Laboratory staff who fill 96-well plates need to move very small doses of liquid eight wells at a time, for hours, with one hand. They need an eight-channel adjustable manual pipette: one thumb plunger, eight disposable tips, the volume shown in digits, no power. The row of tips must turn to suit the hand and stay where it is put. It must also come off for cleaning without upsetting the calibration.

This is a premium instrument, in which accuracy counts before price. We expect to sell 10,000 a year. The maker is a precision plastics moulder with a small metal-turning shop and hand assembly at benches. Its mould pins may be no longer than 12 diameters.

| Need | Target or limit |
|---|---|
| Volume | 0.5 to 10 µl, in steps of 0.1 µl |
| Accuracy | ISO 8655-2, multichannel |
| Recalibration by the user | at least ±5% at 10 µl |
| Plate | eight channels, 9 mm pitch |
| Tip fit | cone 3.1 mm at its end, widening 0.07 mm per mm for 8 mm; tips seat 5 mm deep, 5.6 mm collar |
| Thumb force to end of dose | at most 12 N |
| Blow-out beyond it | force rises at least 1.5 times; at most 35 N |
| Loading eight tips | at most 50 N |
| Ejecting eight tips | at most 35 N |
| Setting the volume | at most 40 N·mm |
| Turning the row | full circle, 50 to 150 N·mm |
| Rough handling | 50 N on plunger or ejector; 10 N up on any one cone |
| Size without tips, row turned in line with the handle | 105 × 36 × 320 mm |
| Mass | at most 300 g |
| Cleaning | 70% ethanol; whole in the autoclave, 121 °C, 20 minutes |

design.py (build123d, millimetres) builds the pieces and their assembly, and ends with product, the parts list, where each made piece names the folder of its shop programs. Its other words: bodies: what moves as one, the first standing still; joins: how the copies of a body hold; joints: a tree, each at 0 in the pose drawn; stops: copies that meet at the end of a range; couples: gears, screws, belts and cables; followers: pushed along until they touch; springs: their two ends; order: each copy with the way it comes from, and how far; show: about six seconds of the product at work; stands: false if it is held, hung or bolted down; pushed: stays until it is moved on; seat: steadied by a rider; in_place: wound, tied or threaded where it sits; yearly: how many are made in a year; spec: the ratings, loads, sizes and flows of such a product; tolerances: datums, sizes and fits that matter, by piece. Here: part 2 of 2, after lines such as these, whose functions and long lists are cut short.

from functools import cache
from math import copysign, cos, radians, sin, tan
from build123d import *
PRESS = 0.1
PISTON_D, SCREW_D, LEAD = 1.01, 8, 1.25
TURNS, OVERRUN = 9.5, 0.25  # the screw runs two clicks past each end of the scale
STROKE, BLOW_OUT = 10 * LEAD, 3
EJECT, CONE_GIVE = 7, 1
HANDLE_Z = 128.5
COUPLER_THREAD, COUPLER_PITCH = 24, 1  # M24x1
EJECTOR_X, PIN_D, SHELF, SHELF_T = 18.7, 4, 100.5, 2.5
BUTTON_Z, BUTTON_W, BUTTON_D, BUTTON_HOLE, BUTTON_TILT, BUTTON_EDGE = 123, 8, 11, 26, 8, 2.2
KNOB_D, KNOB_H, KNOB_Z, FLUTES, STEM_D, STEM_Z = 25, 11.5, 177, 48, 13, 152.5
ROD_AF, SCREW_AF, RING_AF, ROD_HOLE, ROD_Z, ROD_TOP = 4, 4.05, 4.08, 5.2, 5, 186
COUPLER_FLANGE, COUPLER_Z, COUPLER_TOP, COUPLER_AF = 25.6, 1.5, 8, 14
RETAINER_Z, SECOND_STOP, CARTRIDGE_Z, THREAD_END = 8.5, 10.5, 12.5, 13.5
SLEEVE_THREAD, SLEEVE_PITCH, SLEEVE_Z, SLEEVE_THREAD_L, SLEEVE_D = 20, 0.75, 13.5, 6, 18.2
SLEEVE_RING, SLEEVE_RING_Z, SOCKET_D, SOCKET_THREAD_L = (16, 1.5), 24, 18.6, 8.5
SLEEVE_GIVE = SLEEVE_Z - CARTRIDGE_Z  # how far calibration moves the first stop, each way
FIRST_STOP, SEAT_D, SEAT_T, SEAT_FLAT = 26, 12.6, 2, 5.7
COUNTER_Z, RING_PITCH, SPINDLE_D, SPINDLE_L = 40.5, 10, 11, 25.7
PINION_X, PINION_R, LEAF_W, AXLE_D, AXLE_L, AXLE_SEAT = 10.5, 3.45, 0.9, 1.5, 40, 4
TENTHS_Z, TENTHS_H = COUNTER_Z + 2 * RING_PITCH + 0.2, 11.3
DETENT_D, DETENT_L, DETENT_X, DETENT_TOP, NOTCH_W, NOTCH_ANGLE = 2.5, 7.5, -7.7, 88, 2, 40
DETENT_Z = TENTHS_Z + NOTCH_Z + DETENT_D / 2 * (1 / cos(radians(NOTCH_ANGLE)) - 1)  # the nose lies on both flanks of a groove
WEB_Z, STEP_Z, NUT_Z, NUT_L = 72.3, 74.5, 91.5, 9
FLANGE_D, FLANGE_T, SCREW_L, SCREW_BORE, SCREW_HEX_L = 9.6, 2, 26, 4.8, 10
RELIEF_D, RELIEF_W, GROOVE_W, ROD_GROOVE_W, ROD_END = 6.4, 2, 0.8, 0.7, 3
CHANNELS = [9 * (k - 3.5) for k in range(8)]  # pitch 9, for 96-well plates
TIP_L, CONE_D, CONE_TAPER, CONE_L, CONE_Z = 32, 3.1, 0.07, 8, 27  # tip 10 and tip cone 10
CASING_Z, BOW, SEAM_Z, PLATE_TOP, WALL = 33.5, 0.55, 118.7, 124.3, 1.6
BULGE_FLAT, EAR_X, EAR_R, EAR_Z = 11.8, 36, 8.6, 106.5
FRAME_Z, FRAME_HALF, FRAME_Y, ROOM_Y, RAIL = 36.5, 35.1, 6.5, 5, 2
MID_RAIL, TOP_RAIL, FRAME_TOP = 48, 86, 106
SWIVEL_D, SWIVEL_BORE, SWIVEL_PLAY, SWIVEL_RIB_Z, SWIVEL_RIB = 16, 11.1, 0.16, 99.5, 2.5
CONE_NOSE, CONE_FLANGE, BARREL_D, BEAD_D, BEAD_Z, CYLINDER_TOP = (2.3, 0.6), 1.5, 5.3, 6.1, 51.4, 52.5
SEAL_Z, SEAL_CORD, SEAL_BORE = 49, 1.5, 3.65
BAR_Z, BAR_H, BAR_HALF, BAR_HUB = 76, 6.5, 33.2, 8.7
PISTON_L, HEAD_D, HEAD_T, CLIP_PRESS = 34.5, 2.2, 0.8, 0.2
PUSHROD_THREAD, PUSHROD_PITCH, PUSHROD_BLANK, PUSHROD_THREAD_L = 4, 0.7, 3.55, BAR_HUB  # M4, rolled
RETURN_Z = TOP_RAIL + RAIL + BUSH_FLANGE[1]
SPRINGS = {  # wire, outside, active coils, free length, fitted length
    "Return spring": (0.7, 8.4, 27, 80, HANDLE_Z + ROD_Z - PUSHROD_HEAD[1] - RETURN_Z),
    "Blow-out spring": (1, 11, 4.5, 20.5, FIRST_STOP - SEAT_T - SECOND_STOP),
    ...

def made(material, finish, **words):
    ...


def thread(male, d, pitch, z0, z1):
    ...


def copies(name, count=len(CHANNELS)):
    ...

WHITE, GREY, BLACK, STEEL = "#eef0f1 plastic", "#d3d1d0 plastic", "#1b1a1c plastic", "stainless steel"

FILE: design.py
PIECES = {
    "Body": made("PP-GF30", WHITE, threads=thread(False, COUPLER_THREAD, COUPLER_PITCH, COUPLER_Z, THREAD_END)),
    "Grip": made("TPE", "#242226 rubber"),  # a vulcanised grade (TPV) that bears the autoclave
    "Window": made("PC", "clear"),
    "Knob": made("PP", "#c4bfbd plastic"),
    "Stem": made("PP", WHITE),
    "Plunger rod": made("stainless steel 303", STEEL),
    "Volume screw": made("brass C360", "nickel", threads=thread(True, SCREW_D, LEAD, FLANGE_T + RELIEF_W, SCREW_L)),
    "Volume nut": made("PPS-GF40", BLACK, threads=thread(False, SCREW_D, LEAD, NUT_Z - COUNTER_Z, NUT_Z + NUT_L - COUNTER_Z)),
    "Counter frame": made("PPS-GF40", BLACK, threads=thread(False, SLEEVE_THREAD, SLEEVE_PITCH, 0, SOCKET_THREAD_L)),
    "Tens ring": made("PEI", BLACK),
    "Units ring": made("PEI", BLACK),
    "Tenths ring": made("PEI", BLACK),
    "Carry pinion": made("PVDF", BLACK),
    "Pinion axle": made("stainless steel 304", STEEL),
    "Detent pin": made("stainless steel 304", STEEL),
    "Calibration sleeve": made("PP-GF30", WHITE, threads=thread(True, SLEEVE_THREAD, SLEEVE_PITCH, 0, SLEEVE_THREAD_L)),
    "Blow-out seat": made("PPS-GF40", BLACK),
    "Cartridge retainer": made("PPS-GF40", BLACK, threads=thread(True, COUPLER_THREAD, COUPLER_PITCH, 0, CARTRIDGE_Z - RETAINER_Z)),
    "Coupler": made("PPS-GF40", BLACK, threads=thread(True, COUPLER_THREAD, COUPLER_PITCH, COUPLER_Z, COUPLER_TOP)),
    "Ejector button": made("PP", GREY),
    "Ejector arm": made("PP-GF30", GREY),
    "Frame half": made("PP-GF30", BLACK),
    "Pushrod": made("stainless steel 304", STEEL, threads=thread(True, PUSHROD_THREAD, PUSHROD_PITCH, -PUSHROD_THREAD_L, -PUSHROD_PITCH)),
    "Guide bush": made("brass C360", "nickel"),
    "Piston bar": made("PPS-GF40", BLACK, threads=thread(False, PUSHROD_THREAD, PUSHROD_PITCH, 0, BAR_HUB)),
    "Piston": made("stainless steel 316", STEEL),
    "Head clip": made("stainless spring steel 301", STEEL, flexible=True),
    "Cylinder": made("PVDF", BLACK),
    "Seal plate": made("PVDF", BLACK),
    "Seal retainer": made("PVDF", BLACK),
    "Ejector collar": made("PP", GREY),
    "Top plate": made("PP", GREY),
    "Casing": made("PP", GREY),
    **{name: made("stainless steel 304", STEEL) for name in SPRINGS},
}
BOUGHT = {
    "Rod clip": {"bought": "DIN6799 3.2", "material": "stainless steel 304"},
    "Screw clip": {"bought": "DIN6799 6", "material": "stainless steel 304"},
    "Cartridge screw": {"bought": "TAPPING 2.2x6.5", "material": "stainless steel 304"},
    "Frame screw": {"bought": "TAPPING 2.2x13", "material": "stainless steel 304"},
    "Clip screw": {"bought": "TAPPING 2.2x6.5", "material": "stainless steel 304"},
    "Sleeve ring": {"bought": "ORING 16x1.5", "material": "rubber EPDM"},
    "Wave washer": {"bought": "wave spring washer 10 x 16 x 0.2, for 10 mm shaft, 30 N", "material": "stainless spring steel 301", "finish": STEEL,
                    "grams": 0.19, "flexible": True},
    "Shim washer": {"bought": "shim ring DIN 988 10 x 16 x 0.2", "material": "stainless steel 304", "finish": STEEL, "grams": 0.19},
    "Tip": {"bought": "pipette tip 10", "material": "PP medical", "finish": "clear", "grams": 0.15, "prop": True},
    "Piston seal": {"bought": "ORING 1x1.5", "material": "rubber FKM"},  # 60 Shore A, in PFPE grease
}
UP, DOWN, FRONT, BACK = [0, 0, 1], [0, 0, -1], [0, -1, 0], [0, 1, 0]
EACH = range(1, len(CHANNELS) + 1)
DIAL = [round(-360 * (TURNS + OVERRUN / LEAD)), round(360 * OVERRUN / LEAD)]
TRIM = 360 * SLEEVE_GIVE / SLEEVE_PITCH


def joint(name, kind, on, moves, height, x=0, **words):
    return {"name": name, "type": kind, "on": on, "moves": moves, "at": [x, 0, height], "axis": UP, **words}


def spring(copy, lower, upper, height, x=0):
    return {"copy": copy, "from": [lower, [x, 0, height]], "to": [upper, [x, 0, height + SPRINGS[copy.rpartition("-")[0]][4]]]}


def put(names, way, travel):
    return {"put": [names] if isinstance(names, str) else names, "from": way, "travel": travel}


def act(name, joint, grip, at, by, curve):
    """What the hand does, from the curve's first joint value to its last; the other fingers hold the body."""
    return {"act": name, "joint": joint, "from": curve[0][0], "to": curve[-1][0], "grip": grip, "at": at, "hold": "Body-1",
            "by": by, "curve": curve, "source": "worked"}


KNOB_TOP = [0, 0, HANDLE_Z + KNOB_Z + KNOB_H]
SEALS = [[f"Piston seal-{k}", f"Piston-{k}"] for k in EACH]
TAPERS = [[f"Tip-{k}", f"Cylinder-{k}"] for k in EACH]
TO_FIRST_STOP = [[0, 0], [-0.1, 8.2], [-STROKE, 10.3]]
ACTS = [
    act("turn the manifold", "swivel", "Casing-1", [EAR_X + EAR_R, 0, SEAM_Z], ["Wave washer-1", ["Coupler-1", "Frame half-1"], "grease"],
        [[0, 0], [2, 100], [6, 80], [90, 80]]),
    act("volume dial", "volume", "Knob-1", [KNOB_D / 2, 0, HANDLE_Z + KNOB_Z + KNOB_H / 2], ["Detent spring-1", ["Detent pin-1", "Tenths ring-1"], "grease"],
        [[-36 * click - angle, torque] for click in range(10) for angle, torque in ((0, 7), (1, 28), (8, 7), (29, 7), (34, 0))] + [[-360, 7]]),
    act("tip on", "tip 1", "Tip-1", [2.7, 0, TIP_L - 2], [TAPERS[0], "Cone spring-1"], [[-5, 0], [-0.7, 0], [-0.3, 2.5], [0, 5]]),
    act("plunger first stop", "plunger", "Knob-1", KNOB_TOP, ["Return spring-1", *SEALS, "grease"], TO_FIRST_STOP),
    act("release to fill", "plunger", "Knob-1", KNOB_TOP, ["Return spring-1", *SEALS, "grease"], [[-STROKE, -5.9], [0, -3.8]]),
    act("dispense", "plunger", "Knob-1", KNOB_TOP, ["Return spring-1", *SEALS, "grease"], TO_FIRST_STOP),
    # from the first stop, where the rod's lower clip lies on the preloaded seat, to the second
    act("plunger blow-out", "plunger", "Knob-1", KNOB_TOP, ["Return spring-1", "Blow-out spring-1", *SEALS, "grease"],
        [TO_FIRST_STOP[-1], [-STROKE - 0.1, 24], [-STROKE - BLOW_OUT, 30]]),
    act("tip eject", "eject", "Ejector button-1", [EJECTOR_X + 8, 0, HANDLE_Z + BUTTON_Z + 28], ["Button spring-1", "Casing spring-1", *TAPERS],
        [[0, 0], [-0.1, 4.7], [-1.5, 6], [-1.8, 26], [-2.2, 18], [-2.8, 7.1], [-EJECT, 10.8]]),
]

product = {
    "name": "8-channel adjustable manual pipette",
    "yearly": 10000,
    "pieces": {**{name: {"folder": name.lower().replace(" ", "_").replace("-", "_"), **piece} for name, piece in PIECES.items()}, **BOUGHT},
    "stands": False,
    "bodies": {
        "handle": ["Body-1"],
        "screw": ["Volume screw-1", "Screw clip-1"],
        "plunger": ["Plunger rod-1", "Knob-1", "Stem-1", *copies("Rod clip", 2)],
        "tenths ring": ["Tenths ring-1"],
        "upper pinion": ["Carry pinion-2"],
        "units ring": ["Units ring-1"],
        "lower pinion": ["Carry pinion-1"],
        "tens ring": ["Tens ring-1"],
        "pin": ["Detent pin-1"],
        "sleeve": ["Calibration sleeve-1", "Sleeve ring-1"],
        "seat": ["Blow-out seat-1"],
        "ejector": ["Ejector button-1", "Ejector arm-1"],
        "frame": [*copies("Frame half", 2), *copies("Frame screw", 4), "Guide bush-1"],
        "bar": ["Piston bar-1", "Pushrod-1", *copies("Piston"), *copies("Head clip", 2), *copies("Clip screw", 4)],
        "casing": ["Casing-1", "Top plate-1", "Ejector collar-1"],
        **{f"cone {k}": [f"Cylinder-{k}", f"Piston seal-{k}", f"Seal plate-{k}", f"Seal spring-{k}", f"Seal retainer-{k}"] for k in EACH},
        **{f"tip {k}": [f"Tip-{k}"] for k in EACH},
    },
    "joins": [
        ["Grip-1", "Body-1", "overmould"],
        ["Window-1", "Body-1", "snap"],
        ["Knob-1", "Plunger rod-1", "press"],
        ["Stem-1", "Plunger rod-1", "press"],
        ["Ejector button-1", "Ejector arm-1", "press"],
        ["Ejector collar-1", "Top plate-1", "press"],
        ["Casing-1", "Top plate-1", "snap"],
        *[[f"Seal retainer-{k}", f"Cylinder-{k}", "snap"] for k in EACH],
    ],
    "joints": [
        joint("volume", "screw", "handle", "screw", HANDLE_Z + NUT_Z, pitch=LEAD, range=DIAL, holds_by=["Detent pin-1", "Tenths ring-1"]),
        # the plunger's range holds at 10 microlitres and shortens with the setting; the return spring holds it up through the pushrod
        joint("plunger", "slide", "screw", "plunger", HANDLE_Z + NUT_Z, range=[-STROKE - BLOW_OUT, 0], holds_by=["Plunger rod-1", "Pushrod-1"]),
        joint("tenths", "hinge", "handle", "tenths ring", HANDLE_Z + TENTHS_Z),
        joint("upper carry", "hinge", "handle", "upper pinion", HANDLE_Z + TENTHS_Z, PINION_X),
        joint("units", "hinge", "handle", "units ring", HANDLE_Z + COUNTER_Z + RING_PITCH),
        joint("lower carry", "hinge", "handle", "lower pinion", HANDLE_Z + COUNTER_Z + RING_PITCH, PINION_X),
        joint("tens", "hinge", "handle", "tens ring", HANDLE_Z + COUNTER_Z),
        joint("detent", "slide", "handle", "pin", HANDLE_Z + DETENT_Z, DETENT_X, range=[0, 0.7]),
        joint("calibration", "screw", "handle", "sleeve", HANDLE_Z + SLEEVE_Z, pitch=SLEEVE_PITCH, range=[-TRIM, TRIM],
              holds_by=["Sleeve ring-1", "Counter frame-1"]),
        joint("blow-out", "slide", "sleeve", "seat", HANDLE_Z + FIRST_STOP, range=[-BLOW_OUT, 0]),
        joint("eject", "slide", "handle", "ejector", HANDLE_Z + SHELF, EJECTOR_X, range=[-EJECT, 0]),
        joint("swivel", "hinge", "handle", "frame", SWIVEL_RIB_Z, holds_by=["Wave washer-1", "Guide bush-1"]),
        joint("pistons", "slide", "frame", "bar", TOP_RAIL, range=[-STROKE - BLOW_OUT, OVERRUN]),
        joint("stripper", "slide", "frame", "casing", PLATE_TOP, range=[-EJECT - 0.3, 0]),
        *[joint(f"cone {k}", "slide", "frame", f"cone {k}", MID_RAIL, x, range=[0, CONE_GIVE]) for k, x in zip(EACH, CHANNELS)],
        *[joint(f"tip {k}", "slide", f"cone {k}", f"tip {k}", TIP_L, x, range=[-10, 0], loose=True, holds_by=[f"Tip-{k}", f"Cylinder-{k}"])
          for k, x in zip(EACH, CHANNELS)],
    ],
    "stops": [
        {"joint": "volume", "at": DIAL[1], "between": ["Volume screw-1", "Volume nut-1"]},
        {"joint": "volume", "at": DIAL[0], "between": ["Screw clip-1", "Volume nut-1"]},
        {"joint": "plunger", "at": 0, "between": ["Rod clip-2", "Volume screw-1"]},
        {"joint": "plunger", "at": -STROKE - BLOW_OUT, "between": ["Rod clip-1", "Blow-out seat-1"]},
        {"joint": "calibration", "at": -TRIM, "between": ["Calibration sleeve-1", "Cartridge retainer-1"]},
        {"joint": "calibration", "at": TRIM, "between": ["Calibration sleeve-1", "Counter frame-1"]},
        {"joint": "blow-out", "at": -BLOW_OUT, "between": ["Blow-out seat-1", "Cartridge retainer-1"]},
        {"joint": "blow-out", "at": 0, "between": ["Blow-out seat-1", "Calibration sleeve-1"]},
        {"joint": "eject", "at": 0, "between": ["Ejector arm-1", "Body-1"]},
        {"joint": "eject", "at": -EJECT, "between": ["Ejector button-1", "Body-1"]},
        *[{"joint": f"cone {k}", "at": at, "between": [f"Cylinder-{k}", "Frame half-1"]} for k in EACH for at in (0, CONE_GIVE)],
    ],
    "couples": [
        # the rod's hexagon turns both the volume screw and the tenths ring
        {"follows": "tenths", "drive": "volume", "ratio": 1, "between": ["Tenths ring-1", "Plunger rod-1"]},
        {"follows": "units", "drive": "upper carry", "ratio": -8 / 20, "between": ["Units ring-1", "Carry pinion-2"]},
        {"follows": "tens", "drive": "lower carry", "ratio": -8 / 20, "between": ["Tens ring-1", "Carry pinion-1"]},
    ],
    "followers": [
        {"joint": "upper carry", "between": ["Carry pinion-2", "Tenths ring-1"], "pushed": True},
        {"joint": "lower carry", "between": ["Carry pinion-1", "Units ring-1"], "pushed": True},
        {"joint": "detent", "between": ["Detent pin-1", "Tenths ring-1"], "toward": -1},
        {"joint": "blow-out", "between": ["Blow-out seat-1", "Rod clip-1", "Calibration sleeve-1"], "toward": 1},
        {"joint": "pistons", "between": ["Pushrod-1", "Plunger rod-1"], "toward": 1},
        {"joint": "stripper", "between": ["Ejector collar-1", "Ejector arm-1"], "toward": 1},
    ],
    "springs": [
        spring("Return spring-1", "frame", "bar", RETURN_Z),
        spring("Blow-out spring-1", "handle", "seat", HANDLE_Z + SECOND_STOP),
        spring("Detent spring-1", "pin", "handle", HANDLE_Z + DETENT_Z + DETENT_L, DETENT_X),
        spring("Button spring-1", "handle", "ejector", HANDLE_Z + SHELF + SHELF_T, EJECTOR_X),
        spring("Casing spring-1", "frame", "casing", FRAME_TOP),
        *[spring(f"Cone spring-{k}", f"cone {k}", "frame", FRAME_Z + RAIL + CONE_FLANGE, x) for k, x in zip(EACH, CHANNELS)],
    ],
    # threaded pieces are screwed in
    "order": [
        {"put": ["Piston bar-1"]},
        put(copies("Piston"), UP, 40),
        put(copies("Head clip", 2), UP, 5),
        put(copies("Clip screw", 4), UP, 10),
        {"group": "guide", "steps": [{"put": ["Pushrod-1"]}, put("Return spring-1", DOWN, 60), put("Guide bush-1", DOWN, 40)]},
        put("@guide", UP, 12),
        put(copies("Seal retainer"), DOWN, 14),
        put(copies("Seal spring"), DOWN, 14),
        put(copies("Seal plate"), DOWN, 14),
        {"group": "cones", "steps": [{"put": copies("Cylinder")}, put(copies("Cone spring"), UP, 15), put(copies("Piston seal"), UP, 6)]},
        put("@cones", DOWN, 14),
        put("Wave washer-1", UP, 48),
        put("Shim washer-1", UP, 48),
        {"group": "neck", "steps": [
            {"put": ["Top plate-1"]},
            put("Ejector collar-1", UP, 10),
            put("Coupler-1", UP, 45),
            put("Casing spring-1", DOWN, 40)]},
        put("@neck", UP, 48),
        put("Frame half-2", BACK, 20),  # each channel is hooked under its centre rail by the spring, and dropped into the lower rail
        put("Frame half-1", FRONT, 20),
        put(["Frame screw-1", "Frame screw-2"], FRONT, 15),
        put(["Frame screw-3", "Frame screw-4"], BACK, 15),
        put("Casing-1", DOWN, 95),
        {"group": "handle", "steps": [
            {"put": ["Body-1"]},
            {"put": ["Grip-1"], "in_place": "poured"},  # injected over the body
            {"group": "cartridge", "steps": [  # built upside down, so that each piece drops into the nut's skirt and stays
                {"put": ["Volume nut-1"]},
                put("Volume screw-1", DOWN, 80),
                put("Screw clip-1", [-1, 0, 0], 12),
                put("Detent spring-1", DOWN, 50),
                put("Detent pin-1", DOWN, 42),
                {"group": "rod", "steps": [{"put": ["Plunger rod-1"]}, put("Rod clip-2", [-1, 0, 0], 8)]},
                put("@rod", DOWN, 150),
                put("Tenths ring-1", DOWN, 70),
                put("Units ring-1", DOWN, 60),
                put("Tens ring-1", DOWN, 50),
                put(copies("Carry pinion", 2), [1, 0, 0], 10),
                put("Pinion axle-1", DOWN, 40),
                put("Rod clip-1", [-1, 0, 0], 8),
                put("Counter frame-1", DOWN, 65),
                put(copies("Cartridge screw", 2), UP, 10),
                {"group": "sleeve", "steps": [{"put": ["Calibration sleeve-1"]}, put("Sleeve ring-1", UP, 8)]},
                put("@sleeve", DOWN, 26)]},
            put("@cartridge", DOWN, 190),
            put("Blow-out seat-1", DOWN, 28),
            put("Blow-out spring-1", DOWN, 26),
            put("Cartridge retainer-1", DOWN, 14),  # tightened to 0.25 N m; the blow-out spring keeps its thread loaded
            put("Stem-1", UP, 35),
            put("Knob-1", UP, 10),
            put("Window-1", FRONT, 10),
            put("Ejector arm-1", DOWN, 155),
            put("Button spring-1", UP, 60),
            put("Ejector button-1", UP, 45)]},
        put("@handle", UP, 12),  # the coupler is tightened to 1 N m
        put(copies("Tip"), DOWN, 8),
    ],
    "tolerances": {
        "Cylinder": {"features": [{"at": [0, 0, SEAL_Z + 1 - CONE_Z], "d": SEAL_BORE, "size": [-0.035, 0.035]}]},
        "Knob": {"features": [{"at": [0, way * (ROD_AF - PRESS) / 2, KNOB_H / 2], "place": 0.04} for way in (-1, 1)]},
        "Ejector button": {"features": [{"at": [0, 0, BUTTON_HOLE - 4], "d": PIN_D - PRESS, "size": [-0.035, 0.035]}]},
        "Piston": {"features": [{"at": [PISTON_D / 2, 0, -PISTON_L / 2], "size": [-0.003, 0.003]}]}},
    "spec": {
        "size": [93, 32, 290],  # without tips
        "grams": 230,
        "mates": [["Cylinder-1", "tip cone 10"], ["Cylinder-1", "pitch 9"]],
        "wetted": ["Tip-1"],
        "meets": ["water", "ethanol", "autoclave"],
        "range_c": [4, 121],
        "work": [{"drive": "plunger", "by": "finger", "out": "pistons", "travel": STROKE + BLOW_OUT},
                 {"drive": "eject", "by": "finger", "out": "stripper", "travel": EJECT, "newtons": 20}],
        "loads": [{"on": "Knob-1", "newtons": 50, "way": DOWN, "at": KNOB_TOP}, {"joint": "eject", "newtons": 50},
                  {"on": "Cylinder-1", "newtons": 10, "way": UP, "at": [CHANNELS[0], 0, CONE_Z]}],
        "flows": [{"of": "air", "bar": 0.05, "in": [CHANNELS[0], 0, CONE_Z + 1], "out": [CHANNELS[0], 0, CONE_Z + 12], "bore": 1}],
        "acts": ACTS,
    },
    "show": [
        {"move": {"plunger": -STROKE}, "seconds": 0.8},
        {"move": {"plunger": 0}, "seconds": 0.8},
        {"move": {"plunger": -STROKE - BLOW_OUT}, "seconds": 0.9},
        {"move": {"plunger": 0}, "seconds": 0.5},
        {"move": {"volume": -720, "swivel": 45}, "seconds": 2},
        {"move": {"eject": -EJECT, **{f"tip {k}": 1.4 - EJECT for k in EACH}}, "seconds": 0.5},
        {"move": {"eject": 0, **{f"tip {k}": -10 for k in EACH}}, "seconds": 0.4},
    ],
}
